We rent ready-to-fly FPV quads to flying schools and clubs, and their learners hit something every day. I want our own bare frame: 225 mm between diagonal motors, for five-inch (127 mm) propellers, about 500 a year. It has to weigh under 160 g with its screws and fit a 230 x 210 x 65 mm case bay without motors or propellers. A broken arm must be changeable at the field with hand tools, leaving the boards in place. Chafed motor wires have burnt out several quads, so whatever the wires lie along mustn't carry current.

It must take 22xx and 23xx motors, with M3 screws on 16 to 19 mm circles and 15 N full thrust each. The boards are 30.5 mm M3 or 20 mm M2 stacks up to 16 mm tall, and some builds need a front and a rear place. The digital video unit is 44 x 37.8 x 14.4 mm, weighs 46 g and reaches about 70 °C. Cameras are 20 mm wide with M2 side screws and tilt from 0 to 45 degrees. The video unit's own camera has its lens 19 mm ahead of the pivot and a second screw 8 mm above it; short cameras have the lens 13 mm ahead. Keep the lens behind something solid in a nose-first hit. At the tail we need an SMA bulkhead socket, and on top a 280 g battery under a 20 mm strap, plus an M3 point for an action camera mount. Everything we add comes to about 0.6 kg, and pull-outs reach 9 g. It lives outdoors on grass and gravel.

We have a general workshop with lathes, mills, routers, sheet-metal machines, printers and moulding presses, plus the usual stockists, foundries, die cutters and fastener suppliers.

---

## What the frame must carry

- Four motors give 60 N. On 0.6 kg of equipment and a 147 g frame that is 60 / (0.747 × 9.81) = 8.2 g, so full thrust and the 9 g pull-out are nearly the same case.
- Battery: 0.28 × 9 × 9.81 = 25 N down on the top deck. Video unit: 4 N.
- No crash load is given; it must be asked of the buyer. The arms are replaceable.

Coordinates run from the middle of the four motors: x across, nose toward -y.

## Fitting the propellers round a 20 mm camera

The camera, its side plates and the nose posts set the body's width at the front. The posts stand at x = ±15.25, y = -83.

| Choice | Taken | Rejected | Why |
|---|---|---|---|
| Motor rectangle | 168 × 150 mm, diagonal 225 | 159 mm square | the square puts the propeller 2 mm into the nose posts; the wide one clears them by 2.9 |
| Arms | four separate | one piece with the deck | a broken arm would mean stripping out the boards |
| Video unit | hung under the top plate | on the deck, between two stacks | 36 + 45 + 36 mm needs 20 mm more than the 97 between the clamps, so a longer, heavier body |
| Sheet | phenolic laminate | carbon-epoxy | carbon is much stiffer, but conducts |
| | | glass-epoxy | about 60 cm³ × 0.45 g/cm³ adds 27 g, giving 174 g |

The rotor discs clear the top plate's nose by 2.1 mm. That is tight. A still wider rectangle on the same diagonal would give more, but would bring the front and rear propellers closer together than the 23 mm they have.

## Arms that unscrew from below

Each arm is 5 mm thick, tapers from about 10.5 mm near the root to 9 mm near the motor, and is chamfered 1 mm on both faces. It lies on the 3 mm bottom plate under a 2 mm clamp plate. Two M3 × 14 screws, 71 and 79 mm from the motor, rise into press nuts in the clamp.

The weakest section is at a front arm's outer root hole. The moment is 15 N × 71 mm = 1,065 N mm. With the hole and chamfers taken out, the section modulus is about 27 mm³, so the stress is 40 MPa. Phenolic sheet breaks at around 100 MPa. A 50 N push at the motor would give 130 MPa and break the arm.

Two screws 8 mm apart, with 0.15 mm clearance in both arm and deck, would let an arm swing about 2 degrees. So each pair of roots butts on the centre line and every root cups a post with 0.05 mm of play: the centre post in front, a tail post behind. I expect about 0.5 degree, to be measured.

A front arm serves either side when turned over, and so does a rear one. A 2 mm brace ties the front and rear motor pads on each side, so a fore-and-aft knock reaches both roots. It adds little stiffness up and down.

## Thirty-eight millimetres between the decks

The video unit's bay takes 14.5 mm, which leaves 23.5 mm for a 16 mm stack. A 33 mm gap would leave 18.5 mm, and 4 mm of sag in the top plate would then bring the unit down onto the stack. Five bought aluminium spacers, 38 mm long, set the gap. Four hold the corners. The fifth rises between the front arm roots, supports the top plate behind the camera and offers its upper thread to the action camera mount.

Two cradles hold the unit by its sides, on ledges 3.1 mm thick. The ledges run only from y = -11 to 6.25, under the unit's middle, with one 30.5 mm stack ahead of them and another behind. Over a stack, 4 mm of sag would leave just 38 - 17.6 - 4 = 16.4 mm under them. A 20 mm stack fits between them.

With 29 N at y = -4.5, between supports at -57.5 and 62, the top plate sees 855 N mm. About 23 mm of its width is left beside the windows and strap slots, so 2 mm sheet is stressed to 55 MPa. It is flexible: I estimate 2 to 4 mm of sag in a 9 g pull-out.

## Guarding the lens and the antenna

Two upright plates, 20.2 mm apart, hold the camera. They bulge forward to y = -98.5 and are tabbed into both decks. They are 0.05 mm taller than the posts, so the nose screws pinch them. There is a pivot on each side of the nose post, where a driver reaches it.

The antenna socket sits in a soft holder sleeved over the tail posts and raised 30 degrees. Its top is the frame's highest point, at 64 mm.

## How each piece is made

| Piece | No. | Material | Process | What that asks |
|---|---|---|---|---|
| Arms | 4 | phenolic, 5 mm | routed | turned over for chamfers |
| Bottom plate | 1 | phenolic, 3 mm | routed | one set-up, underside up for hole lead-ins |
| Top plate, clamps | 3 | phenolic, 2 mm | routed | second face for the top plate's grooves; clamps underside up |
| Guards, braces, camera plates | 6 | phenolic, 2 mm | routed | one set-up |
| Feet, antenna holder, nut caps | 13 | TPU | injection moulded | 1 degree of draft; one slide for the holder |
| Cradles | 2 | ASA | printed | nut pockets with barbs |
| Battery pad | 1 | EPDM, 2 mm | die-cut | flat outline |

Eleven laminate outlines at 500 frames a year don't justify press tools. Routing needs rounded inside corners, or dog-bone reliefs where a square tab must seat. The feet come to 2,000 a year, which suits a mould. ASA softens near 100 °C, above the video unit's 70 °C; creep at that heat is to be tested.

Screws, nuts, press nuts, spacers and heat-shrink tube are bought. A motor held only through a soft foot could shake loose, so two opposite screws of each motor are M3 × 10 and tighten straight on the arm. The foot is 10.2 mm wide, to pass between their heads. The other two, the M3 × 12 tip screws, hold the foot: they pass through foot 2.6, arm 5, brace 2 and nut 2.4 mm, and end flush. Motors later take the nuts' place.

## Wires

Motor wires run along the arms and over the clamps, where they would meet bare root nuts, screw ends and posts. Soft caps cover the nuts and screw ends, heat-shrink tube covers the centre post, and the antenna holder's sleeves reach down the tail posts to the rear clamp. Nut and centre post are only 0.9 mm apart, so the cap's wall is 0.5 mm and the tube's 0.3.

The antenna lead runs under the top plate and over a saddle between the tail posts. The strap comes down past the cradles' cut-away sides and passes under the video unit.

## Assembly and field repair

1. Screw the five posts to the bottom plate, catching a guard under each corner pair.
2. Push two M3 × 12 screws into each foot, add the arm, and set the leg down with its root round its post.
3. Press the nuts into the clamps, slide these down the posts, and add the braces. Drive the root screws, push on their caps and shrink the tube onto the centre post. Put the M3 × 10 screws up through the arms and fit the tip nuts.
4. Push on the antenna holder and stand the camera plates in their slots.
5. Screw the cradles to the top plate, lower it onto tabs and posts, drive four screws and stick on the pad.

To change an arm, free its motor, take out its two root screws and ease its neighbour's. A front arm then slides straight out; a rear one moves 3 mm forward first, to clear its post.

## Check against the brief

| Target | Verdict |
|---|---|
| 225 mm diagonal, 127 mm propellers | met at rest, least gap 2.1 mm; how far full thrust leans the propellers inward must be worked out |
| Under 160 g | met by calculation, 147 g; sheet 0.2 mm too thick adds under 9 g |
| 230 × 210 × 65 mm | met, 207 × 188 × 64 mm; 192 mm long with the longer camera noses below |
| Arm change with the boards in place | front arms met, 3 mm clear of a 36 mm board; rear arms to be tested, as the root first moves 3 mm toward the rear stack and passes under such a board's edge, which must stand over 5 mm off the deck |
| Nothing along the wires conducts | met for arms, decks and clamps, and for the root nuts, their screw ends and the centre and tail posts under their covers; the other screws, nuts and posts do conduct, so keep wires off them; no wire passes the nose posts |
| Motor pattern | met, slots for 16 to 19 mm circles; the 10 mm screws leave 10 - 5 - 2 = 3 mm of thread in a motor and the 12 mm screws only 2.4 mm, to be tested, with longer screws if they strip |
| 15 N per motor | not shown: 40 MPa in the arm and up to 60 MPa in the bottom plate (30 N × 72 mm on 24 × 3 mm) stay under 100, but notches and fatigue must be added to the sum; to be tested |
| Daily knocks | open: 100 × 27 / 71 = 38 N at a motor breaks an arm; thicker arms are needed unless the buyer accepts frequent changes |
| 16 mm stacks, two places | met, 38 - 14.5 = 23.5 mm at rest in both places |
| 9 g pull-out | strength not shown, as 55 MPa in the top plate leaves out its windows' corners and the video unit's heat, still to be calculated; clearance met by calculation, as 4 mm of sag leaves 38 - 14.5 - 4 = 19.5 mm for a 16 mm stack, but the sag is still to be tested, and over 7.5 mm needs a thicker plate |
| Camera tilt 0 to 45 degrees | slot gives 45 degrees for the long camera; a short one relies on screw friction, to be tested |
| Lens guarded | long camera met, 1.5 mm behind the plates when level; short camera missed, 2.5 mm proud when level; it needs noses 4 mm further forward, which the long camera may see |
| Video unit, SMA, strap, action camera | met: bay 44.8 × 38.2 × 14.5 mm, SMA hole 6.5 mm, strap slots 28.5 mm, M3 thread 8 mm deep |
| Outdoors, on grass and gravel | to be tested; feet take the scraping, then the post screws' heads, 1.65 mm below the guards; phenolic's cut edges take up damp and blackened screws can rust. Recessed heads, sealed edges and stainless screws are needed and not yet in the model |

The main open point is phenolic sheet. It insulates and is light, but small knocks can break arms and the top plate flexes. The tip screws also bear on soft feet, so they can only be snug and rely on thread locker. Only its two M3 × 10 screws hold a motor tight. Unless a shake test shows that two suffice, the feet need hard bushes.

Also open is whether the long camera sees noses 4 mm further forward. If a trial shows that it doesn't, one pair of plates can serve both cameras; if it does, short cameras need a pair of their own. The model that follows doesn't have the longer noses, so please fit no short cameras until this is settled.

design.py (build123d, millimetres) builds the pieces and their assembly, and ends with product, the parts list, where each made piece names the folder of its shop programs. Its other words: bodies: what moves as one, the first standing still; joins: how the copies of a body hold; joints: a tree, each at 0 in the pose drawn; order: each copy with the way it comes from, and how far; part_of: the larger machine; carries: the load of its use; yearly: how many are made in a year; spec: the ratings, loads, sizes and flows of such a product; tools: tool points with their payload.

FILE: design.py
"""225 mm H-frame for a five-inch FPV quadcopter: the bare kit, nose toward -y."""
from math import cos, hypot, radians, sin, sqrt, tan

from build123d import *


# Layout
MOTOR_X, MOTOR_Y = 84, 75  # a 127 mm propeller clears the top plate by 2 and the nose posts by 3
FRONT_SWEEP, REAR_SWEEP = 11, 17
ARM_T, DECK_T, PLATE_T = 5, 3, 2
FOOT_H, POST_L = 9, 38
Z_ARM = FOOT_H
Z_DECK = Z_ARM - DECK_T
Z_GUARD = Z_DECK - PLATE_T
Z_BRACE = Z_ARM + ARM_T
Z_NUT = Z_BRACE + PLATE_T
Z_TOP = Z_ARM + POST_L
Z_ROOF = Z_TOP + PLATE_T
NOSE_POST, CENTRE_POST, TAIL_POST = (15.25, -83), (0, -57.5), (7.5, 62)

# Screws and holes
M3, M3_PITCH, M3_CORE, M3_CLEAR, M2_CLEAR = 3, 0.5, 2.5, 3.2, 2.2
NUT_AF, NUT_H = 5.5, 2.4
SUNK_HEAD, GOLD_SCREW_L, TIP_SCREW_L, MOTOR_SCREW_L = 5.6, 8, 12, 10
ROOT_SCREW_L, POST_SCREW_L = 14, 10
PRESS_NUT_D, PRESS_NUT_H, PRESS_NUT_BEVEL = 6.3, 1.5, 0.25
PRESS_NUT_TEETH, PRESS_NUT_GROOVE = 20, 0.3
M3_FIT, HOLE_LEAD = 3.15, 0.3  # close holes and their lead-in, for the screws that locate the arms
PRESS_HOLE, PRESS_SHANK_L = 4.2, 1.5
CORNER_R = 1.2  # least inside radius of the routed plates' outlines and windows
SHEET_PLAY = 0.3  # laminate is sold within 0.2 of its thickness

# Motor face: M3 on circles of 16 to 19 mm, for 22xx and 23xx motors
BOLT_R, BOLT_R_WIDE, SHAFT_HOLE, PAD_R = 8, 9.5, 7.5, 13

# Arms, from the motor centre, +x outward and +y aft. Each pair butts on the centre line, and every root cups a post.
ROOT_W, NECK_W, NECK_BLEND, ARM_CHAMFER = 11, 8.5, 20, 1
ROOT_HOLES = (79, 71)
ROOT_R, BUTT_GAP = 2, 0.05
FRONT_HEEL = [(-72, 5.3, 8), (-79, 7.5, 4)]  # widens the root behind the centre post
REAR_HEEL = [(-68, 5.2, 3), (-70.5, 10, 1.5)]  # reaches back round a tail post
BUMPER_L, BUMPER_BASE_W, BUMPER_W, BUMPER_R, BUMPER_BLEND = 19.5, 12, 7.5, 3, 6
BUMPER_SLOT = [(10.5, 3, CORNER_R), (17, 1.8, 1.5)]

# Brace
BRACE_W, BRACE_INSET, BRACE_BOW, BRACE_BLEND = 6.5, 11.5, 2, 2
BRACE_NOTCH_R, BRACE_NOTCH_AT, BRACE_NOTCH_BLEND = 3, 13.5, 1

# Lower plates: corners (x, y, radius) on the right of the centre line
DECK_NOSE = [(0, -93, 20), (7, -91.5, 1.5), (8.5, -94.5, 1.5), (13, -93.5, 8), (18.5, -85.5, 10), (18.5, -79, 4)]
DECK_WAIST = [(15.5, -74.5, 3), (15.5, -69.5, 3), (18.5, -66.5, 3), (18.5, -40.5, 4), (16, -37, 4), (16, -22, 4),
              (18.5, -18.5, 4), (18.5, 14, 4), (16, 17.5, 4), (16, 26.5, 4), (18.5, 30, 4), (18.5, 43, 6)]
DECK_TAIL = [(20.5, 47, 4), (20.5, 59, 3), (13, 61.5, 3), (11, 68, 3), (0, 66, 10)]
NOSE_WINDOW = [(0, -90.5, 8), (6.5, -88, 2), (8, -79, CORNER_R), (0, -80, 12)]
NOSE_VENT = [(x, y, CORNER_R) for x, y in ((4.5, -75), (9.5, -73), (9.5, -67.5), (4.5, -66))]
DECK_VENT = [(x, y, CORNER_R) for x, y in ((5, -5.5), (11.5, -3), (11.5, 5.5), (5, 3))]
STACK_SMALL, SMALL_STACKS_Y = 20, (-30, 18.5)  # 20 mm M2 flight stacks
STACK_LARGE, LARGE_STACKS_Y = 30.5, (-30, 25.5)  # 30.5 mm M3 flight stacks; the places lie before and behind the cradles' ledges
DECK_VENTS_Y = (*SMALL_STACKS_Y, sum(SMALL_STACKS_Y) / 2, 38.5)
FRONT_GUARD = [(0, -93.5, 20), (7, -92, 1.5), (8.5, -95, 1.5), (13.5, -94, 8), (19.5, -85.5, 10), (19.5, -76.5, 4)]
REAR_GUARD = [(0, 59, 10), (6, 57, 3), (14, 58.5, 3), (12, 69, 3.5), (0, 67, 10)]
FRONT_CLAMP = [(18.5, -66, 3), (18.5, -56.5, 3), (0, -52, 10)]
REAR_CLAMP = [(0, 45, 10), (20.5, 49.5, 3), (20.5, 59, 3), (13, 60, 2), (12, 67, 3.5), (0, 66, 10)]

# Top plate
TOP_NOSE_Y = -91.5
TOP_OUTLINE = [(9.5, -82, 9), (9.5, TOP_NOSE_Y, 0), (15, TOP_NOSE_Y, 5), (20, -82, 5), (14.5, -76.5, 3), (14.5, -61, 100), (17, -25, 3),
               (24, -17.5, 2), (24, 10, 2), (18, 15.5, 3), (13.5, 45, 100), (12, 64, 1.5), (5.5, 68.5, 1.5), (4, 63, 4), (4, 58, 3.5)]
CHEVRON_WINDOW = [(0, -72, 4), (8, -68, CORNER_R), (8, -57.5, CORNER_R), (0, -62.5, 3)]
TAIL_WINDOW = [(0, 21.5, 6), (6, 24, 1.5), (4, 55, CORNER_R), (0, 53, 3)]
EYE_WINDOW = [(x, y, CORNER_R) for x, y in ((1, -78), (6.5, -82), (7.5, -74.5))]
LONG_WINDOW = [(x, y, CORNER_R) for x, y in ((2, -50), (5.5, -52), (5.5, -29.5), (2, -27.5))]
STRAP_SLOT_AT, STRAP_SLOT = (20, -3.75), (28.5, 3.8)  # for a 20 mm battery strap
TIE_HOLE_AT = (7, 54)

# Battery pad, from its own centre
PAD_Y, PAD_T = -4.5, 2
PAD_QUARTER = [(0, -21.5, 14), (10.5, -24.5, 3.5), (11.5, -15.5, 6), (16, -10.5, 1.5)]
PAD_WINDOW = [(x, y, 1.5) for x, y in ((3, 0), (12, -10), (12, 10))]
PAD_SLOT_X, PAD_SLOTS_Y, PAD_SLOT, PAD_SLOT_ANGLE = 5, (10, 17.5), (7.2, 3), 32

# Camera plate: corners (y, height over the bottom plate, radius)
CAMERA_GAP = 20.2  # for a 20 mm camera
CAMERA_H = POST_L + 0.05  # the nose screws pinch these plates between the decks
CAMERA_X = (CAMERA_GAP + PLATE_T) / 2
PRONG_Y, PRONG_TOP = TOP_NOSE_Y - SHEET_PLAY, POST_L + PLATE_T
CAMERA_FRONT = [(PRONG_Y, CAMERA_H, 0), (PRONG_Y, PRONG_TOP, 0.5), (-93.5, PRONG_TOP, 1), (-98.5, 24, 20), (-98.5, 14.5, 2), (-92, 0, 0)]
CAMERA_BACK = [(-69.5, 0, 1), (-69.5, 8, 4), (-67, 12, 4), (-67, 24, 4), (-69.5, CAMERA_H, 1)]
LOWER_TABS, UPPER_TAB, UPPER_TAB_H, TAB_R = ((-88.5, 4.5), (-77, 4.5)), (-77, 5), 1, 0.4  # (y, length)
TAB_PLAY, DOG_BONE_R, GROOVE_DEPTH = 0.05, 0.8, 1.2  # the slots are cut to the measured sheet
# M2 side screws, one place on each side of the nose post so that a driver reaches them. The lens stands at the
# plates' nose: 13 ahead of the front pivot on a short camera, 19 ahead of the rear one on the video unit's own.
SHORT_PIVOT, LONG_PIVOT, CAMERA_SCREWS, CAMERA_TILT = (-88, 16.5), (-78, 14.5), 8, 45
CAMERA_WINDOWS = [[(y, height, 1.5) for y, height in corners] for corners in (
    ((-86, 5.5), (-86, 12.5), (-94, 12.5), (-91, 5.5)), ((-86, 20.5), (-86, 28), (-91.5, 28), (-94.5, 20.5)))]

# Post: a bought spacer with a diamond knurl at each end
POST_D, WAIST_D, KNURL_L, WAIST_RAMP, POST_CHAMFER = 5.6, 5, 6.5, 0.3, 0.3
KNURL_TEETH, KNURL_ROWS, KNURL_STEP, KNURL_DIAMOND, KNURL_DEPTH = 16, 7, 0.8, (1, 1.4), 0.3
POST_SEAT = POST_D + 0.1  # in the arm roots and clamps, which the posts pilot
THREAD_L, CORE_L, DRILL_POINT, THREAD_CHAMFER = 8, 10, 118, 0.2

DRAFT = 1

# Foot
FOOT_L, FOOT_W, FOOT_T, FOOT_R = 25.7, 10.2, 2.6, 4  # passes between the heads of the two screws that tighten on the arm
FOOT_SLOT = M3 - 0.1  # grips the screws, so that they stay in the foot
PEG_D, PEG_TIP_D, PEG_R = 10, 7.5, 2.5
HOLLOW_D, HOLLOW_END_D, HOLLOW_R = 6, 3.5, 1

# Covers over bare metal beside the motor wires; a root nut and the centre post are 0.9 apart
CAP_BORE, CAP_WALL, CAP_DEPTH = PRESS_NUT_D - 0.1, 0.5, 4.8  # stretched over the nut, with room for the screw's end
TUBE_BORE, TUBE_WALL, TUBE_L = POST_D - 0.1, 0.3, Z_TOP - Z_NUT - 0.5

# Antenna holder, from the middle of its underside between the tail posts
SLEEVE_D, SLEEVE_BORE, SLEEVE_H = 9, POST_D - 0.3, 9.6  # stretched over the posts' knurl
SKIRT_D, SKIRT_L = 7.2, Z_TOP - SLEEVE_H - Z_NUT - 0.4  # covers the posts down to the rear clamp
HEAD_AT, HEAD_D, HEAD_L, HEAD_RISE = (13, 15), 16, 10, 30  # the lead runs straight on under the top plate's tail
SMA_HOLE, SMA_HEX, SMA_HEX_L, SMA_HEX_R = 6.5, 7.9, 2.5, 1  # SMA bulkhead jack, 1/4-36; the mouth grips its 8 mm hexagon
SMA_WALL, SMA_WELL, WELL_MOUTH = 2.5, 12.6, 13.4  # the well takes an 8 mm socket, 12 across, over the jack's nut
WELL_DROP = (HEAD_L - SMA_HEX_L - SMA_WALL) * tan(radians(HEAD_RISE + 2 * DRAFT))  # its lower lip runs level, the way the mould draws
STEM_W, LEAD_WAY_W, LEAD_WAY_TOP, BRIDGE_H, BRIDGE_L = 13, 5.8, 7, 3.2, 3
CHEEK_GAP, WEB_T, STEM_HEEL = 8.4, 2.5, 21  # the jack's hexagon passes between the cheeks

# Printed cradles for the 44 x 37.8 x 14.4 mm video unit, from the middle of the bay's ceiling. The unit lies against the top
# plate, and the battery strap passes under it. A 30.5 mm stack has 23.5 mm before or behind the ledges, a 20 mm stack as much between them.
CRADLE_Y, CRADLE_SCREW, CRADLE_H = -1.75, (11.5, 33.25), 17.6
BAY_L, BAY_W, BAY_H = 44.8, 38.2, 14.5
CRADLE_SIDE, CRADLE_END, CRADLE_R, CRADLE_OPENING = 1.2, 3, 3.5, 34
CRADLE_INNER, LEDGE_START, LEDGE_END, OPENING_H, OPENING_SILL = 15.5, -9.25, 8, 10, 24
EAR, EAR_T = [(19, BAY_L / 2, 0), (15.5, 38, 3.5), (7, 38, 1), (7, BAY_L / 2, 0)], 5.6
PRINT_CLEAR, NUT_SEAT, NUT_PLAY = 3.4, 1.6, 0.2  # a hexagon pocket in each ear keeps its nut from turning
NUT_BARB, NUT_BARB_R, NUT_BARB_L, NUT_BARB_AT = 0.25, 0.7, 2.5, 4.7  # the nut snaps in past two barbs

SIDES = (-1, 1)
ON_FLOOR = (Align.CENTER, Align.CENTER, Align.MIN)
HANGING = (Align.CENTER, Align.CENTER, Align.MAX)
DOWNWARD = Plane((0, 0, 0), x_dir=(1, 0, 0), z_dir=(0, 0, -1))
MOTORS = [Location((side * MOTOR_X, end * MOTOR_Y), (0 if side > 0 else 180) + side * end * sweep)
          for end, sweep in ((-1, FRONT_SWEEP), (1, REAR_SWEEP)) for side in SIDES]


def pair(x, y):
    return [(-x, y), (x, y)]


def root_screws(motors):
    return [tuple((motor * Pos(-at, 0)).position)[:2] for motor in motors for at in ROOT_HOLES]


def bolt_circle(radius=BOLT_R):
    return PolarLocations(radius, 4, start_angle=45)


FRONT_ROOTS, REAR_ROOTS = root_screws(MOTORS[:2]), root_screws(MOTORS[2:])
CORNER_POSTS = pair(*NOSE_POST) + pair(*TAIL_POST)
POSTS = CORNER_POSTS + [CENTRE_POST]
CLOSE_HOLES = POSTS + FRONT_ROOTS + REAR_ROOTS
CRADLE_SCREWS = [at for end in SIDES for at in pair(CRADLE_SCREW[0], CRADLE_Y + end * CRADLE_SCREW[1])]
GOLD_SCREWS = CORNER_POSTS + CRADLE_SCREWS


def rounded(corners):
    """A face through corners (x, y, radius)."""
    with BuildSketch(mode=Mode.PRIVATE) as sketch:
        with BuildLine():
            FilletPolyline([corner[:2] for corner in corners], radius=[corner[2] for corner in corners], close=True)
        make_face()
    face = sketch.face()
    return face if face.normal_at().Z > 0 else -face


def whole(half):
    """The corners of an outline that is symmetric about x = 0."""
    return half + [(-x, y, r) for x, y, r in reversed(half) if x]


def both_sides(corners):
    """A window and its mirror image."""
    return [rounded([(side * x, y, r) for x, y, r in corners]) for side in SIDES]


def bolt_slots(width):
    """Four radial slots that take a motor's screws on any of its circles."""
    with BuildSketch(mode=Mode.PRIVATE) as sketch:
        with bolt_circle((BOLT_R + BOLT_R_WIDE) / 2):
            SlotCenterToCenter(BOLT_R_WIDE - BOLT_R, width)
    return sketch.sketch


def motor_face():
    """Shaft clearance and screw slots."""
    with BuildSketch(mode=Mode.PRIVATE) as sketch:
        Circle(SHAFT_HOLE / 2)
        add(bolt_slots(M3_CLEAR))
    return sketch.sketch


def on_circle(vertices, centre, radius):
    return vertices.filter_by(lambda v: abs(hypot(v.X - centre[0], v.Y - centre[1]) - radius) < 1e-4)


def from_below(places):
    """Places (x, y) on a plate's underside."""
    return [DOWNWARD.location * Pos(x, -y) for x, y in places]


def arm_on(motor, heel, post):
    """A right-hand arm; turned over, it is the left one."""
    sweep = radians(motor.orientation.Z)
    mitre = [((BUTT_GAP / 2 - MOTOR_X + y * sin(sweep)) / cos(sweep), y, ROOT_R) for y in (heel[-1][1], -ROOT_W / 2)]
    holes = [(-at, 0) for at in ROOT_HOLES]
    with BuildPart() as arm:
        with BuildSketch() as plan:
            Circle(PAD_R)
            add(rounded([(0, -NECK_W / 2, 0), (0, NECK_W / 2, 0), *heel, *mitre]))
            add(rounded([(0, -BUMPER_BASE_W / 2, 0), (BUMPER_L, -BUMPER_W / 2, BUMPER_R), (BUMPER_L, BUMPER_W / 2, BUMPER_R), (0, BUMPER_BASE_W / 2, 0)]))
            fillet(on_circle(plan.vertices(), (0, 0), PAD_R).sort_by(Axis.X)[:2], NECK_BLEND)
            fillet(on_circle(plan.vertices(), (0, 0), PAD_R).group_by(Axis.X)[-1], BUMPER_BLEND)
            with Locations(motor.inverse() * Pos(post)):
                Circle(POST_SEAT / 2, mode=Mode.SUBTRACT)
            add(motor_face(), mode=Mode.SUBTRACT)
            add(rounded(BUMPER_SLOT + [(x, -y, r) for x, y, r in reversed(BUMPER_SLOT)]), mode=Mode.SUBTRACT)
        extrude(amount=ARM_T)
        chamfer([edge for face in arm.faces().filter_by(Plane.XY) for edge in face.outer_wire().edges()], ARM_CHAMFER)
        with Locations([Pos(x, y, ARM_T) for x, y in holes] + from_below(holes)):
            CounterSinkHole(M3_FIT / 2, M3_FIT / 2 + HOLE_LEAD, counter_sink_angle=90)
    return arm.part


def make_arm():
    """The front arms close round the centre post."""
    return arm_on(MOTORS[1], FRONT_HEEL, CENTRE_POST)


def make_rear_arm():
    return arm_on(MOTORS[3], REAR_HEEL, TAIL_POST)


def make_brace(side):
    """The right brace (side 1) has its notch in front, the left one behind."""
    discs = [Location((0, motor.position.Y), motor.orientation.Z) for motor in MOTORS if motor.position.X * side > 0]
    notch = discs[0 if side > 0 else 1] * Pos(BRACE_NOTCH_AT, 0)
    with BuildPart() as brace:
        with BuildSketch() as plan:
            with BuildLine():
                inner, outer = [ThreePointArc((-side * x, -MOTOR_Y), (-side * (x + BRACE_BOW), 0), (-side * x, MOTOR_Y)) for x in (BRACE_INSET, BRACE_INSET - BRACE_W)]
                Line(inner @ 0, outer @ 0)
                Line(inner @ 1, outer @ 1)
            make_face()
            with Locations((0, -MOTOR_Y), (0, MOTOR_Y)):
                Circle(PAD_R)
            fillet(plan.vertices().filter_by(lambda v: side * v.X < 0 and abs(v.Y) < MOTOR_Y - 1), BRACE_BLEND)
            with Locations(discs):
                add(motor_face(), mode=Mode.SUBTRACT)
            with Locations(notch):
                Circle(BRACE_NOTCH_R, mode=Mode.SUBTRACT)
            fillet(on_circle(plan.vertices(), tuple(notch.position), BRACE_NOTCH_R), BRACE_NOTCH_BLEND)
        extrude(amount=PLATE_T)
    return brace.part


def make_left_brace():
    return make_brace(-1)


def make_right_brace():
    return make_brace(1)


def tab_slots(tabs):
    """Square-ended slots for the camera plates' tabs, with a dog-bone relief at each corner."""
    width = PLATE_T + TAB_PLAY
    with BuildSketch(mode=Mode.PRIVATE) as sketch:
        for y, length in tabs:
            with Locations(pair(CAMERA_X, y)):
                Rectangle(width, length + TAB_PLAY)
                with GridLocations(width, length + TAB_PLAY - 2 * DOG_BONE_R, 2, 2):
                    Circle(DOG_BONE_R)
    return sketch.sketch


def make_bottom_plate():
    with BuildPart() as plate:
        with BuildSketch():
            add(rounded(whole(DECK_NOSE + DECK_WAIST + DECK_TAIL)))
            add(rounded(whole(NOSE_WINDOW)), mode=Mode.SUBTRACT)
            add(both_sides(NOSE_VENT), mode=Mode.SUBTRACT)
            with Locations([(0, y) for y in DECK_VENTS_Y]):
                add(both_sides(DECK_VENT), mode=Mode.SUBTRACT)
            add(tab_slots(LOWER_TABS), mode=Mode.SUBTRACT)
        extrude(amount=DECK_T)
        with Locations(from_below(CLOSE_HOLES)):
            CounterSinkHole(M3_FIT / 2, M3_FIT / 2 + HOLE_LEAD, counter_sink_angle=90)
        for places, pitch, hole in ((LARGE_STACKS_Y, STACK_LARGE, M3_CLEAR), (SMALL_STACKS_Y, STACK_SMALL, M2_CLEAR)):
            with Locations([(0, y) for y in places]):
                with GridLocations(pitch, pitch, 2, 2):
                    Hole(hole / 2)
    return plate.part


def make_front_guard():
    with BuildPart() as guard:
        with BuildSketch():
            add(rounded(whole(FRONT_GUARD)))
            add(rounded(whole(NOSE_WINDOW)), mode=Mode.SUBTRACT)
        extrude(amount=PLATE_T)
        with Locations(pair(*NOSE_POST)):
            Hole(M3_CLEAR / 2)
    return guard.part


def make_rear_guard():
    with BuildPart() as guard:
        extrude(rounded(whole(REAR_GUARD)), PLATE_T)
        with Locations(pair(*TAIL_POST)):
            Hole(M3_CLEAR / 2)
    return guard.part


def make_front_clamp():
    with BuildPart() as clamp:
        extrude(rounded(whole(FRONT_CLAMP)), PLATE_T)
        with Locations(FRONT_ROOTS):
            Hole(PRESS_HOLE / 2)
        with Locations(from_below([CENTRE_POST])):
            CounterSinkHole(POST_SEAT / 2, POST_SEAT / 2 + HOLE_LEAD, counter_sink_angle=90)
    return clamp.part


def make_rear_clamp():
    with BuildPart() as clamp:
        extrude(rounded(whole(REAR_CLAMP)), PLATE_T)
        with Locations(REAR_ROOTS):
            Hole(PRESS_HOLE / 2)
        with Locations(from_below(pair(*TAIL_POST))):
            CounterSinkHole(POST_SEAT / 2, POST_SEAT / 2 + HOLE_LEAD, counter_sink_angle=90)
    return clamp.part


def make_top_plate():
    with BuildPart() as plate:
        with BuildSketch():
            add(rounded(whole(TOP_OUTLINE)))
            add([rounded(whole(CHEVRON_WINDOW)), rounded(whole(TAIL_WINDOW))], mode=Mode.SUBTRACT)
            add(both_sides(EYE_WINDOW) + both_sides(LONG_WINDOW), mode=Mode.SUBTRACT)
            with Locations((0, PAD_Y)):
                add(both_sides(PAD_WINDOW), mode=Mode.SUBTRACT)
            with Locations(pair(*STRAP_SLOT_AT)):
                SlotOverall(*STRAP_SLOT, rotation=90, mode=Mode.SUBTRACT)
        extrude(amount=PLATE_T)
        extrude(tab_slots([UPPER_TAB]), GROOVE_DEPTH, mode=Mode.SUBTRACT)
        with Locations(pair(*TIE_HOLE_AT)):
            Hole(M2_CLEAR / 2)
        # The centre countersink is left free for an action camera mount.
        with Locations([(x, y, PLATE_T) for x, y in GOLD_SCREWS + [CENTRE_POST]]):
            CounterSinkHole(M3_CLEAR / 2, SUNK_HEAD / 2, counter_sink_angle=90)
    return plate.part


def make_camera_plate():
    """Drawn flat: x is the frame's y, and y the height over the bottom plate."""
    tabs = [(y, length, 0, SHEET_PLAY - DECK_T) for y, length in LOWER_TABS] + [(*UPPER_TAB, CAMERA_H, UPPER_TAB_H)]
    with BuildPart() as plate:
        with BuildSketch():
            add(rounded(CAMERA_FRONT + CAMERA_BACK))
            for y, length, shoulder, height in tabs:
                left, right, tip = y - length / 2, y + length / 2, shoulder + height
                add(rounded([(left, shoulder, 0), (right, shoulder, 0), (right, tip, TAB_R), (left, tip, TAB_R)]))
                with Locations([(y + end * (length / 2 + CORNER_R), shoulder) for end in SIDES]):
                    Circle(CORNER_R, mode=Mode.SUBTRACT)
            with Locations((PRONG_Y + CORNER_R, CAMERA_H)):
                Circle(CORNER_R, mode=Mode.SUBTRACT)
            add([rounded(window) for window in CAMERA_WINDOWS], mode=Mode.SUBTRACT)
            with BuildLine(mode=Mode.PRIVATE):
                swing = CenterArc(LONG_PIVOT, CAMERA_SCREWS, 90 - CAMERA_TILT, CAMERA_TILT)
            SlotArc(swing, M2_CLEAR, mode=Mode.SUBTRACT)
        extrude(amount=PLATE_T)
        with Locations(SHORT_PIVOT, LONG_PIVOT):
            Hole(M2_CLEAR / 2)
    return plate.part


PAD_OUTLINE = whole(PAD_QUARTER + [(x, -y, r) for x, y, r in reversed(PAD_QUARTER)])
PAD_SLOT_PLACES = [Location((side * PAD_SLOT_X, end * y), side * end * PAD_SLOT_ANGLE) for side in SIDES for end in SIDES for y in PAD_SLOTS_Y]


def make_battery_pad():
    with BuildPart() as pad:
        with BuildSketch():
            add(rounded(PAD_OUTLINE))
            add(both_sides(PAD_WINDOW), mode=Mode.SUBTRACT)
            with Locations(PAD_SLOT_PLACES):
                SlotOverall(*PAD_SLOT, mode=Mode.SUBTRACT)
        extrude(amount=PAD_T)
    return pad.part


def make_post():
    """A waisted spacer, tapped M3 from both ends."""
    r, point = POST_D / 2, M3_CORE / 2 / tan(radians(DRILL_POINT / 2))
    end = [(0, CORE_L + point), (M3_CORE / 2, CORE_L), (M3_CORE / 2, THREAD_L), (M3 / 2, THREAD_L), (M3 / 2, THREAD_CHAMFER), (M3 / 2 + THREAD_CHAMFER, 0),
           (r - POST_CHAMFER, 0), (r, POST_CHAMFER), (r, KNURL_L), (WAIST_D / 2, KNURL_L + WAIST_RAMP)]
    width, height = KNURL_DIAMOND
    bands = ((POST_CHAMFER + KNURL_L) / 2, POST_L - (POST_CHAMFER + KNURL_L) / 2)
    with BuildPart() as diamond:
        with BuildSketch(Plane.YZ.offset(r + 0.02)) as mouth:
            Polygon((width / 2, 0), (0, height / 2), (-width / 2, 0), (0, -height / 2), align=None)
        loft([mouth.sketch.face(), Vertex(r - KNURL_DEPTH, 0, 0)])
    with BuildPart() as spacer:
        with BuildSketch(Plane.XZ):
            Polygon(end + [(x, POST_L - z) for x, z in reversed(end)], align=None)
        revolve(axis=Axis.Z)
        with Locations([Location((0, 0, z + (row - KNURL_ROWS // 2) * KNURL_STEP), (tooth + row / 2) * 360 / KNURL_TEETH)
                        for z in bands for row in range(KNURL_ROWS) for tooth in range(KNURL_TEETH)]):
            add(diamond.part, mode=Mode.SUBTRACT)
    return spacer.part


def make_foot():
    """The face against the arm is z = 0; the peg's hollow takes the end of the motor's shaft."""
    far, near = (FOOT_L + FOOT_W) / sqrt(8), (FOOT_L - FOOT_W) / sqrt(8)  # it lies at 45 degrees, along two of the screws
    with BuildPart() as foot:
        with BuildSketch(DOWNWARD):
            add(rounded([(far, -near, FOOT_R), (near, -far, FOOT_R), (-far, near, FOOT_R), (-near, far, FOOT_R)]))
        extrude(amount=FOOT_T, taper=DRAFT)
        with Locations((0, 0, -FOOT_T)):
            Cone(PEG_TIP_D / 2, PEG_D / 2, FOOT_H - FOOT_T, align=HANGING)
        fillet(foot.edges().sort_by(Axis.Z)[0], PEG_R)
        Cone(HOLLOW_END_D / 2, HOLLOW_D / 2, FOOT_H - FOOT_T, align=HANGING, mode=Mode.SUBTRACT)
        fillet(foot.edges().filter_by_position(Axis.Z, FOOT_T - FOOT_H - 0.01, FOOT_T - FOOT_H + 0.01), HOLLOW_R)
        extrude(bolt_slots(FOOT_SLOT), FOOT_T, dir=(0, 0, -1), mode=Mode.SUBTRACT)
    return foot.part


def make_nut_cap():
    """Covers a root screw's nut and end."""
    height, slope = CAP_DEPTH + CAP_WALL, tan(radians(DRAFT))
    with BuildPart() as cap:
        Cone(CAP_BORE / 2 + CAP_WALL, CAP_BORE / 2 + CAP_WALL - height * slope, height, align=ON_FLOOR)
        Cone(CAP_BORE / 2, CAP_BORE / 2 - CAP_DEPTH * slope, CAP_DEPTH, align=ON_FLOOR, mode=Mode.SUBTRACT)
    return cap.part


def make_centre_sleeve():
    """Heat-shrink tube on the centre post, drawn as a plain tube."""
    with BuildPart() as sleeve:
        Cylinder(TUBE_BORE / 2 + TUBE_WALL, TUBE_L, align=ON_FLOOR)
        Cylinder(TUBE_BORE / 2, TUBE_L, align=ON_FLOOR, mode=Mode.SUBTRACT)
    return sleeve.part


HEAD = Plane((0, *HEAD_AT), x_dir=(1, 0, 0), z_dir=(0, cos(radians(HEAD_RISE)), sin(radians(HEAD_RISE))))
HEAD_BACK, HEAD_CHIN = HEAD.from_local_coords((0, WELL_DROP / 2, HEAD_L)), HEAD.from_local_coords((0, HEAD_D / 2 + WELL_DROP, HEAD_L))
THROAT = HEAD_AT[0] + (HEAD_AT[1] - SLEEVE_H) * tan(radians(HEAD_RISE))


def lead_way():
    """The gap between the stem's cheeks, and the arch through the web under the head."""
    with BuildPart(mode=Mode.PRIVATE) as way:
        with BuildSketch(Plane.XZ.offset(-THROAT)):
            SlotOverall(2 * LEAD_WAY_TOP, LEAD_WAY_W, rotation=90)
        extrude(amount=-WEB_T)
        with Locations((0, (BRIDGE_L + THROAT) / 2)):
            Box(CHEEK_GAP, THROAT - BRIDGE_L, SLEEVE_H, align=ON_FLOOR)
    return way.part


def make_antenna_holder():
    lean, roof = HEAD_CHIN.Y * tan(radians(DRAFT)), (0, -cos(radians(DRAFT)), sin(radians(DRAFT)))
    rim = Plane(HEAD_BACK, x_dir=HEAD.x_dir, z_dir=HEAD.z_dir)
    with BuildPart() as holder:
        with BuildSketch(Plane.YZ):
            Polygon((0, 0), (STEM_HEEL, 0), (HEAD_CHIN.Y, HEAD_CHIN.Z), (HEAD_BACK.Y, HEAD_BACK.Z), HEAD_AT, (THROAT, SLEEVE_H), (0, SLEEVE_H), align=None)
        extrude(amount=STEM_W / 2, both=True)
        with BuildSketch():
            add(rounded(whole([(STEM_W / 2, 0, 0), (STEM_W / 2 - lean, HEAD_CHIN.Y, 0)])))
        extrude(amount=HEAD_BACK.Z, mode=Mode.INTERSECT)
        with BuildSketch():
            add(rounded(whole([(CHEEK_GAP / 2 - lean, THROAT + WEB_T, 0), (CHEEK_GAP / 2, HEAD_CHIN.Y, 0)])))
        extrude(amount=HEAD_BACK.Z, mode=Mode.SUBTRACT)
        add(lead_way(), mode=Mode.SUBTRACT)
        with BuildSketch(HEAD):
            Circle(HEAD_D / 2)
        with BuildSketch(rim):
            Ellipse(HEAD_D / 2, (HEAD_D + WELL_DROP) / 2)
        loft(ruled=True)
        with Locations(pair(TAIL_POST[0], 0)):
            Cylinder(SLEEVE_D / 2, SLEEVE_H, align=ON_FLOOR)
            Cylinder(SKIRT_D / 2, SKIRT_L, align=HANGING)
            Cylinder(SLEEVE_BORE / 2, SLEEVE_H, align=ON_FLOOR, mode=Mode.SUBTRACT)
            Cone(SLEEVE_BORE / 2 + SKIRT_L * tan(radians(DRAFT)), SLEEVE_BORE / 2, SKIRT_L, align=HANGING, mode=Mode.SUBTRACT)
        with BuildSketch(HEAD):
            Circle(SMA_HOLE / 2)
        extrude(amount=HEAD_L, mode=Mode.SUBTRACT)
        with BuildSketch(HEAD.offset(SMA_HEX_L + SMA_WALL)):
            Circle(SMA_WELL / 2)
        with BuildSketch(rim):
            Ellipse(WELL_MOUTH / 2, (SMA_WELL + WELL_DROP) / 2)
        loft(ruled=True, mode=Mode.SUBTRACT)
        # Four flats hold the jack; the two upper ones open forward, the way the mould draws
        with BuildSketch(HEAD.offset(SMA_HEX_L), mode=Mode.PRIVATE) as seat:
            RegularPolygon(SMA_HEX / 2, 6, major_radius=False, rotation=30)
            fillet(seat.vertices(), SMA_HEX_R)
        for way in (-HEAD.z_dir, roof):
            extrude(seat.sketch, 2 * SMA_HEX_L, dir=way, mode=Mode.SUBTRACT)
        # The lead lies in a saddle between the sleeves.
        with BuildSketch(Plane.XZ):
            with Locations((0, SLEEVE_H)):
                SlotOverall(2 * (SLEEVE_H - BRIDGE_H), LEAD_WAY_W, rotation=90)
        extrude(amount=-BRIDGE_L, mode=Mode.SUBTRACT)
    return holder.part


def make_cradle():
    """The right-hand side of the bay, open for the strap, plugs and cooling air."""
    outer, end, pocket = BAY_W / 2 + CRADLE_SIDE, BAY_L / 2 + CRADLE_END, NUT_AF + NUT_PLAY
    x, y = CRADLE_SCREW
    with BuildPart() as cradle:
        with BuildSketch(DOWNWARD):
            add(rounded([(CRADLE_INNER, -end, 0), (outer, -end, CRADLE_R), (outer, end, CRADLE_R), (CRADLE_INNER, end, 0)]))
        extrude(amount=CRADLE_H)
        with BuildSketch(DOWNWARD):
            for side in SIDES:
                add(rounded([(across, side * along, radius) for across, along, radius in EAR]))
        extrude(amount=EAR_T)
        Box(BAY_W, BAY_L, BAY_H, align=HANGING, mode=Mode.SUBTRACT)
        with BuildSketch(Plane.YZ):
            add(rounded(whole([(CRADLE_OPENING / 2, 0, 0), (OPENING_SILL / 2, -OPENING_H, CRADLE_R)])))
            # Before and behind the ledge, a stack rises to the unit's underside.
            for edge, way in ((LEDGE_START, Align.MAX), (LEDGE_END, Align.MIN)):
                with Locations((edge, -BAY_H)):
                    Rectangle(end, CRADLE_H, align=(way, Align.MAX))
        extrude(amount=outer, mode=Mode.SUBTRACT)
        with BuildSketch(DOWNWARD.offset(NUT_SEAT)):
            with Locations((x, -y), (x, y)):
                RegularPolygon(pocket / 2, 6, major_radius=False, rotation=30)
        extrude(amount=EAR_T, mode=Mode.SUBTRACT)
        with Locations((x, -y, -NUT_BARB_AT), (x, y, -NUT_BARB_AT)):
            with Locations(pair(pocket / 2 + NUT_BARB_R - NUT_BARB, 0)):
                Cylinder(NUT_BARB_R, NUT_BARB_L, rotation=(90, 0, 0))
        with Locations((x, -y), (x, y)):
            Hole(PRINT_CLEAR / 2)
    return cradle.part


def make_left_cradle():
    with BuildPart() as cradle:
        add(make_cradle())
        mirror(about=Plane.YZ, mode=Mode.REPLACE)
    return cradle.part


def screw(head, length, key, socket_depth):
    """An M3 socket screw from its head's profile, which runs from the axis to the shank."""
    lead = 0.35
    with BuildPart() as bolt:
        with BuildSketch(Plane.XZ):
            add(rounded(head + [(M3 / 2, lead - length, 0), (M3 / 2 - lead, -length, 0), (0, -length, 0)]))
        revolve(axis=Axis.Z)
        with BuildSketch(Plane.XY.offset(head[0][1])):
            RegularPolygon(key / 2, 6, major_radius=False)
        extrude(amount=-socket_depth, mode=Mode.SUBTRACT)
    return bolt.part


def make_cap_screw(length):
    """ISO 4762."""
    return screw([(0, 3, 0), (2.75, 3, 0.4), (2.75, 0, 0), (M3 / 2, 0, 0)], length, 2.5, 1.6)


def make_button_screw(length):
    """ISO 7380."""
    return screw([(0, 1.65, 0), (1.8, 1.65, 1.5), (2.85, 0.45, 0.4), (2.85, 0, 0), (M3 / 2, 0, 0)], length, 2, 1.1)


def make_gold_screw():
    return screw([(0, 0, 0), (SUNK_HEAD / 2, 0, 0), (M3 / 2, (M3 - SUNK_HEAD) / 2, 0)], GOLD_SCREW_L, 2, 1.1)


def make_nut():
    """ISO 4032."""
    corner, bevel = NUT_AF / sqrt(3), 0.3
    with BuildPart() as nut:
        with BuildSketch(Plane.XZ):
            Polygon((M3 / 2, 0), (NUT_AF / 2 - 0.05, 0), (corner + 0.05, bevel), (corner + 0.05, NUT_H - bevel), (NUT_AF / 2 - 0.05, NUT_H), (M3 / 2, NUT_H), align=None)
        revolve(axis=Axis.Z)
        with BuildSketch():
            RegularPolygon(corner, 6)
        extrude(amount=NUT_H, mode=Mode.INTERSECT)
    return nut.part


def make_press_nut():
    """Broaching nut for laminates, with a milled rim; the shank's knurl, 4.7 across, cuts into the hole and is drawn plain"""
    with BuildPart() as nut:
        Cylinder(PRESS_NUT_D / 2, PRESS_NUT_H, align=ON_FLOOR)
        chamfer(nut.edges().sort_by(Axis.Z)[-1], PRESS_NUT_BEVEL)
        with BuildSketch():
            with PolarLocations(PRESS_NUT_D / 2, PRESS_NUT_TEETH):
                Rectangle(PRESS_NUT_GROOVE, PRESS_NUT_GROOVE, rotation=45)
        extrude(amount=PRESS_NUT_H, mode=Mode.SUBTRACT)
        Cylinder(PRESS_HOLE / 2, PRESS_SHANK_L, align=HANGING)
        Hole(M3 / 2)
    return nut.part


def copies(name, first, last):
    return [f"{name}-{n}" for n in range(first, last + 1)]


def put(names, way, travel=25):
    return {"put": names, "from": way, "travel": travel}


if __name__ == "__main__":
    arm, rear_arm, foot, camera_plate = make_arm(), make_rear_arm(), make_foot(), make_camera_plate()
    post, nut, press_nut, gold_screw = make_post(), make_nut(), make_press_nut(), make_gold_screw()
    tip_screw, root_screw, post_screw = make_cap_screw(TIP_SCREW_L), make_button_screw(ROOT_SCREW_L), make_button_screw(POST_SCREW_L)
    motor_screw, nut_cap = make_cap_screw(MOTOR_SCREW_L), make_nut_cap()
    tips = [motor * bolt for motor in MOTORS for bolt in bolt_circle().locations]
    head_down = Rot(180, 0, 0)
    left_and_right = (Pos(0, 0, ARM_T) * head_down, Location())
    assembly = Compound(children=[
        Pos(0, 0, Z_DECK) * make_bottom_plate(),  # Bottom plate-1
        *[Pos(0, 0, Z_ARM) * motor * hand * arm for motor, hand in zip(MOTORS[:2], left_and_right)],  # Arm
        *[Pos(0, 0, Z_ARM) * motor * hand * rear_arm for motor, hand in zip(MOTORS[2:], left_and_right)],  # Rear arm
        Pos(0, 0, Z_BRACE) * make_front_clamp(),  # Front clamp-1
        Pos(0, 0, Z_BRACE) * make_rear_clamp(),  # Rear clamp-1
        *[Pos(x, y, Z_NUT) * press_nut for x, y in FRONT_ROOTS + REAR_ROOTS],  # Press nut
        *[Pos(x, y, Z_NUT) * nut_cap for x, y in FRONT_ROOTS + REAR_ROOTS],  # Nut cap
        Pos(*CENTRE_POST, Z_NUT) * make_centre_sleeve(),  # Centre sleeve-1
        *[Pos(x, y, Z_DECK) * head_down * root_screw for x, y in FRONT_ROOTS + REAR_ROOTS],  # Root screw
        Pos(0, 0, Z_GUARD) * make_front_guard(),  # Front guard-1
        Pos(0, 0, Z_GUARD) * make_rear_guard(),  # Rear guard-1
        *[Pos(x, y, Z_ARM) * post for x, y in POSTS],  # Post
        *[Pos(x, y, Z_GUARD) * head_down * post_screw for x, y in CORNER_POSTS],  # Post screw
        Pos(*CENTRE_POST, Z_DECK) * head_down * post_screw,  # Post screw-5
        Pos(-MOTOR_X, 0, Z_BRACE) * make_left_brace(),  # Left brace-1
        Pos(MOTOR_X, 0, Z_BRACE) * make_right_brace(),  # Right brace-1
        *[Pos(0, 0, Z_ARM) * motor * foot for motor in MOTORS],  # Foot
        *[Pos(0, 0, Z_ARM - FOOT_T) * tip * head_down * tip_screw for tip in tips[::2]],  # Tip screw
        *[Pos(0, 0, Z_ARM) * tip * head_down * motor_screw for tip in tips[1::2]],  # Motor screw
        *[Pos(0, 0, Z_NUT) * tip * nut for tip in tips],  # Tip nut
        *[Plane.YZ.offset(side * CAMERA_X - PLATE_T / 2).location * Pos(0, Z_ARM) * camera_plate for side in SIDES],  # Camera plate
        Pos(0, TAIL_POST[1], Z_TOP - SLEEVE_H) * make_antenna_holder(),  # Antenna holder-1
        Pos(0, 0, Z_TOP) * make_top_plate(),  # Top plate-1
        Pos(0, CRADLE_Y, Z_TOP) * make_left_cradle(),  # Left cradle-1
        Pos(0, CRADLE_Y, Z_TOP) * make_cradle(),  # Cradle-1
        *[Pos(x, y, Z_TOP - NUT_SEAT - NUT_H) * nut for x, y in CRADLE_SCREWS],  # Cradle nut
        *[Pos(x, y, Z_ROOF) * gold_screw for x, y in GOLD_SCREWS],  # Gold screw
        Pos(0, PAD_Y, Z_ROOF) * make_battery_pad(),  # Battery pad-1
    ])

ABOVE, BELOW = [0, 0, 1], [0, 0, -1]
LAMINATE = "phenolic laminate"
SOFT = "TPU"  # 95 Shore A
PRINTED = "ASA"  # bears the video unit's heat, and is stiff enough to hold it and the nuts
ARMS, CRADLES = copies("Arm", 1, 2) + copies("Rear arm", 1, 2), ["Left cradle-1", "Cradle-1"]
CARBON, RED = "#303033 plastic", "#f5261f plastic"

product = {
    "name": "225 mm FPV quadcopter H-frame",
    "yearly": 500,
    "part_of": "FPV quadcopter",
    "pieces": {
        **{name: {"folder": name.lower().replace(" ", "_"), "material": LAMINATE, "finish": CARBON}
           for name in ("Bottom plate", "Arm", "Rear arm", "Front clamp", "Rear clamp", "Front guard", "Rear guard", "Left brace", "Right brace", "Camera plate", "Top plate")},
        "Foot": {"folder": "foot", "material": SOFT, "finish": RED},
        "Nut cap": {"folder": "nut_cap", "material": SOFT, "finish": RED},
        "Antenna holder": {"folder": "antenna_holder", "material": SOFT, "finish": RED},
        "Cradle": {"folder": "cradle", "material": PRINTED, "finish": "black plastic"},
        "Left cradle": {"folder": "left_cradle", "material": PRINTED, "finish": "black plastic"},
        "Battery pad": {"folder": "battery_pad", "material": "rubber EPDM", "finish": "black rubber"},
        "Post": {"bought": f"knurled aluminium spacer M3x{POST_L}, tapped at both ends", "material": "aluminium 7075-T6", "finish": "black anodised", "grams": 1.8,
                 "threads": [{"male": False, "d": M3, "pitch": M3_PITCH, "from": [0, 0, a], "to": [0, 0, b]} for a, b in ((0, THREAD_L), (POST_L, POST_L - THREAD_L))]},
        # Screws take medium thread locker and 0.6 N m on laminate; on a foot they are snug, and in a cradle snug and dry.
        "Press nut": {"bought": "knurled press nut M3 for laminates, hole 4.2", "material": "stainless steel 303", "finish": "stainless steel", "grams": 0.4,
                      "threads": [{"male": False, "d": M3, "pitch": M3_PITCH, "from": [0, 0, -PRESS_SHANK_L], "to": [0, 0, PRESS_NUT_H]}]},
        "Root screw": {"bought": f"ISO7380 M3x{ROOT_SCREW_L}", "finish": "blackened steel"},
        "Post screw": {"bought": f"ISO7380 M3x{POST_SCREW_L}", "finish": "blackened steel"},
        "Tip screw": {"bought": f"ISO4762 M3x{TIP_SCREW_L}", "finish": "blackened steel"},
        "Motor screw": {"bought": f"ISO4762 M3x{MOTOR_SCREW_L}", "finish": "blackened steel"},
        "Tip nut": {"bought": "ISO4032 M3", "finish": "blackened steel"},
        "Cradle nut": {"bought": "ISO4032 M3", "finish": "blackened steel"},
        "Centre sleeve": {"bought": f"heat-shrink tube, 6 mm, cut to {TUBE_L} mm", "material": "polyethylene", "finish": "black plastic", "grams": 0.2},
        "Gold screw": {"bought": f"countersunk hexagon socket screw M3x{GOLD_SCREW_L}, small head, gold plated", "material": "steel", "finish": "gold", "grams": 0.45,
                       "threads": [{"male": True, "d": M3, "pitch": M3_PITCH, "from": [0, 0, (M3 - SUNK_HEAD) / 2], "to": [0, 0, -GOLD_SCREW_L]}]},
    },
    # The kit has no moving joint, drive, board or cable: motors, camera and electronics are the buyer's.
    "bodies": {"frame": []},
    "joins": [
        *[[name, "Front clamp-1", "press"] for name in copies("Press nut", 1, 4)],
        *[[name, "Rear clamp-1", "press"] for name in copies("Press nut", 5, 8)],
        *[["Antenna holder-1", name, "press"] for name in copies("Post", 3, 4)],
        *[[cap, name, "press"] for cap, name in zip(copies("Nut cap", 1, 8), copies("Press nut", 1, 8))],
        ["Centre sleeve-1", "Post-5", "press"],
        *[[name, cradle, "snap"] for name, cradle in zip(copies("Cradle nut", 1, 4), 2 * CRADLES)],
        ["Battery pad-1", "Top plate-1", "glue"],  # the pad's own adhesive backing
    ],
    "joints": [],
    # The bottom plate lies on a nest at its own height. The posts go on first and pilot all that follows.
    "order": [
        {"put": ["Bottom plate-1"]},
        put(["Front guard-1", "Rear guard-1"], BELOW),
        put(copies("Post screw", 1, 5), BELOW),
        put(copies("Post", 1, 5), ABOVE, 40),
        # A foot keeps its two screws and takes the arm on them; the leg then rests on its foot and its root.
        *[step for n, name in enumerate(ARMS, 1) for step in (
            {"group": f"leg {n}", "steps": [{"put": [f"Foot-{n}"]}, put(copies("Tip screw", 2 * n - 1, 2 * n), BELOW), put([name], ABOVE)]},
            put([f"@leg {n}"], ABOVE, 45))],
        {"group": "front clamp", "steps": [{"put": ["Front clamp-1"]}, put(copies("Press nut", 1, 4), ABOVE)]},
        {"group": "rear clamp", "steps": [{"put": ["Rear clamp-1"]}, put(copies("Press nut", 5, 8), ABOVE)]},
        put(["@front clamp"], ABOVE, 35),
        put(["@rear clamp"], ABOVE, 35),
        put(["Left brace-1", "Right brace-1"], ABOVE),
        put(copies("Root screw", 1, 8), BELOW),
        put(copies("Nut cap", 1, 8), ABOVE),
        put(["Centre sleeve-1"], ABOVE, 40),
        put(copies("Motor screw", 1, 8), BELOW),
        put(copies("Tip nut", 1, 16), ABOVE),
        put(["Antenna holder-1"], ABOVE, 40),
        put(copies("Camera plate", 1, 2), ABOVE, 40),
        {"group": "left cradle", "steps": [{"put": ["Left cradle-1"]}, put(["Cradle nut-1", "Cradle nut-3"], BELOW)]},
        {"group": "right cradle", "steps": [{"put": ["Cradle-1"]}, put(["Cradle nut-2", "Cradle nut-4"], BELOW)]},
        {"group": "roof", "steps": [{"put": ["Top plate-1"]}, put(["@left cradle"], BELOW), put(["@right cradle"], BELOW), put(copies("Gold screw", 5, 8), ABOVE)]},
        put(["@roof"], ABOVE, 40),
        put(copies("Gold screw", 1, 4), ABOVE),
        put(["Battery pad-1"], ABOVE),
    ],
    # A 280 g battery and the 46 g video unit in a pull-out at 9 g
    "carries": [{"on": ["Battery pad-1"], "newtons": 25}, {"on": CRADLES, "newtons": 4}],
    "tools": [{"on": "Battery pad-1", "at": [0, PAD_Y, Z_ROOF + PAD_T], "payload_kg": 0.6}],
    "spec": {
        "grams": 147,
        "loads": [{"on": name, "newtons": 15, "way": ABOVE, "at": [motor.position.X, motor.position.Y, Z_BRACE]}  # full thrust of one motor
                  for name, motor in zip(ARMS, MOTORS)],
    },
}
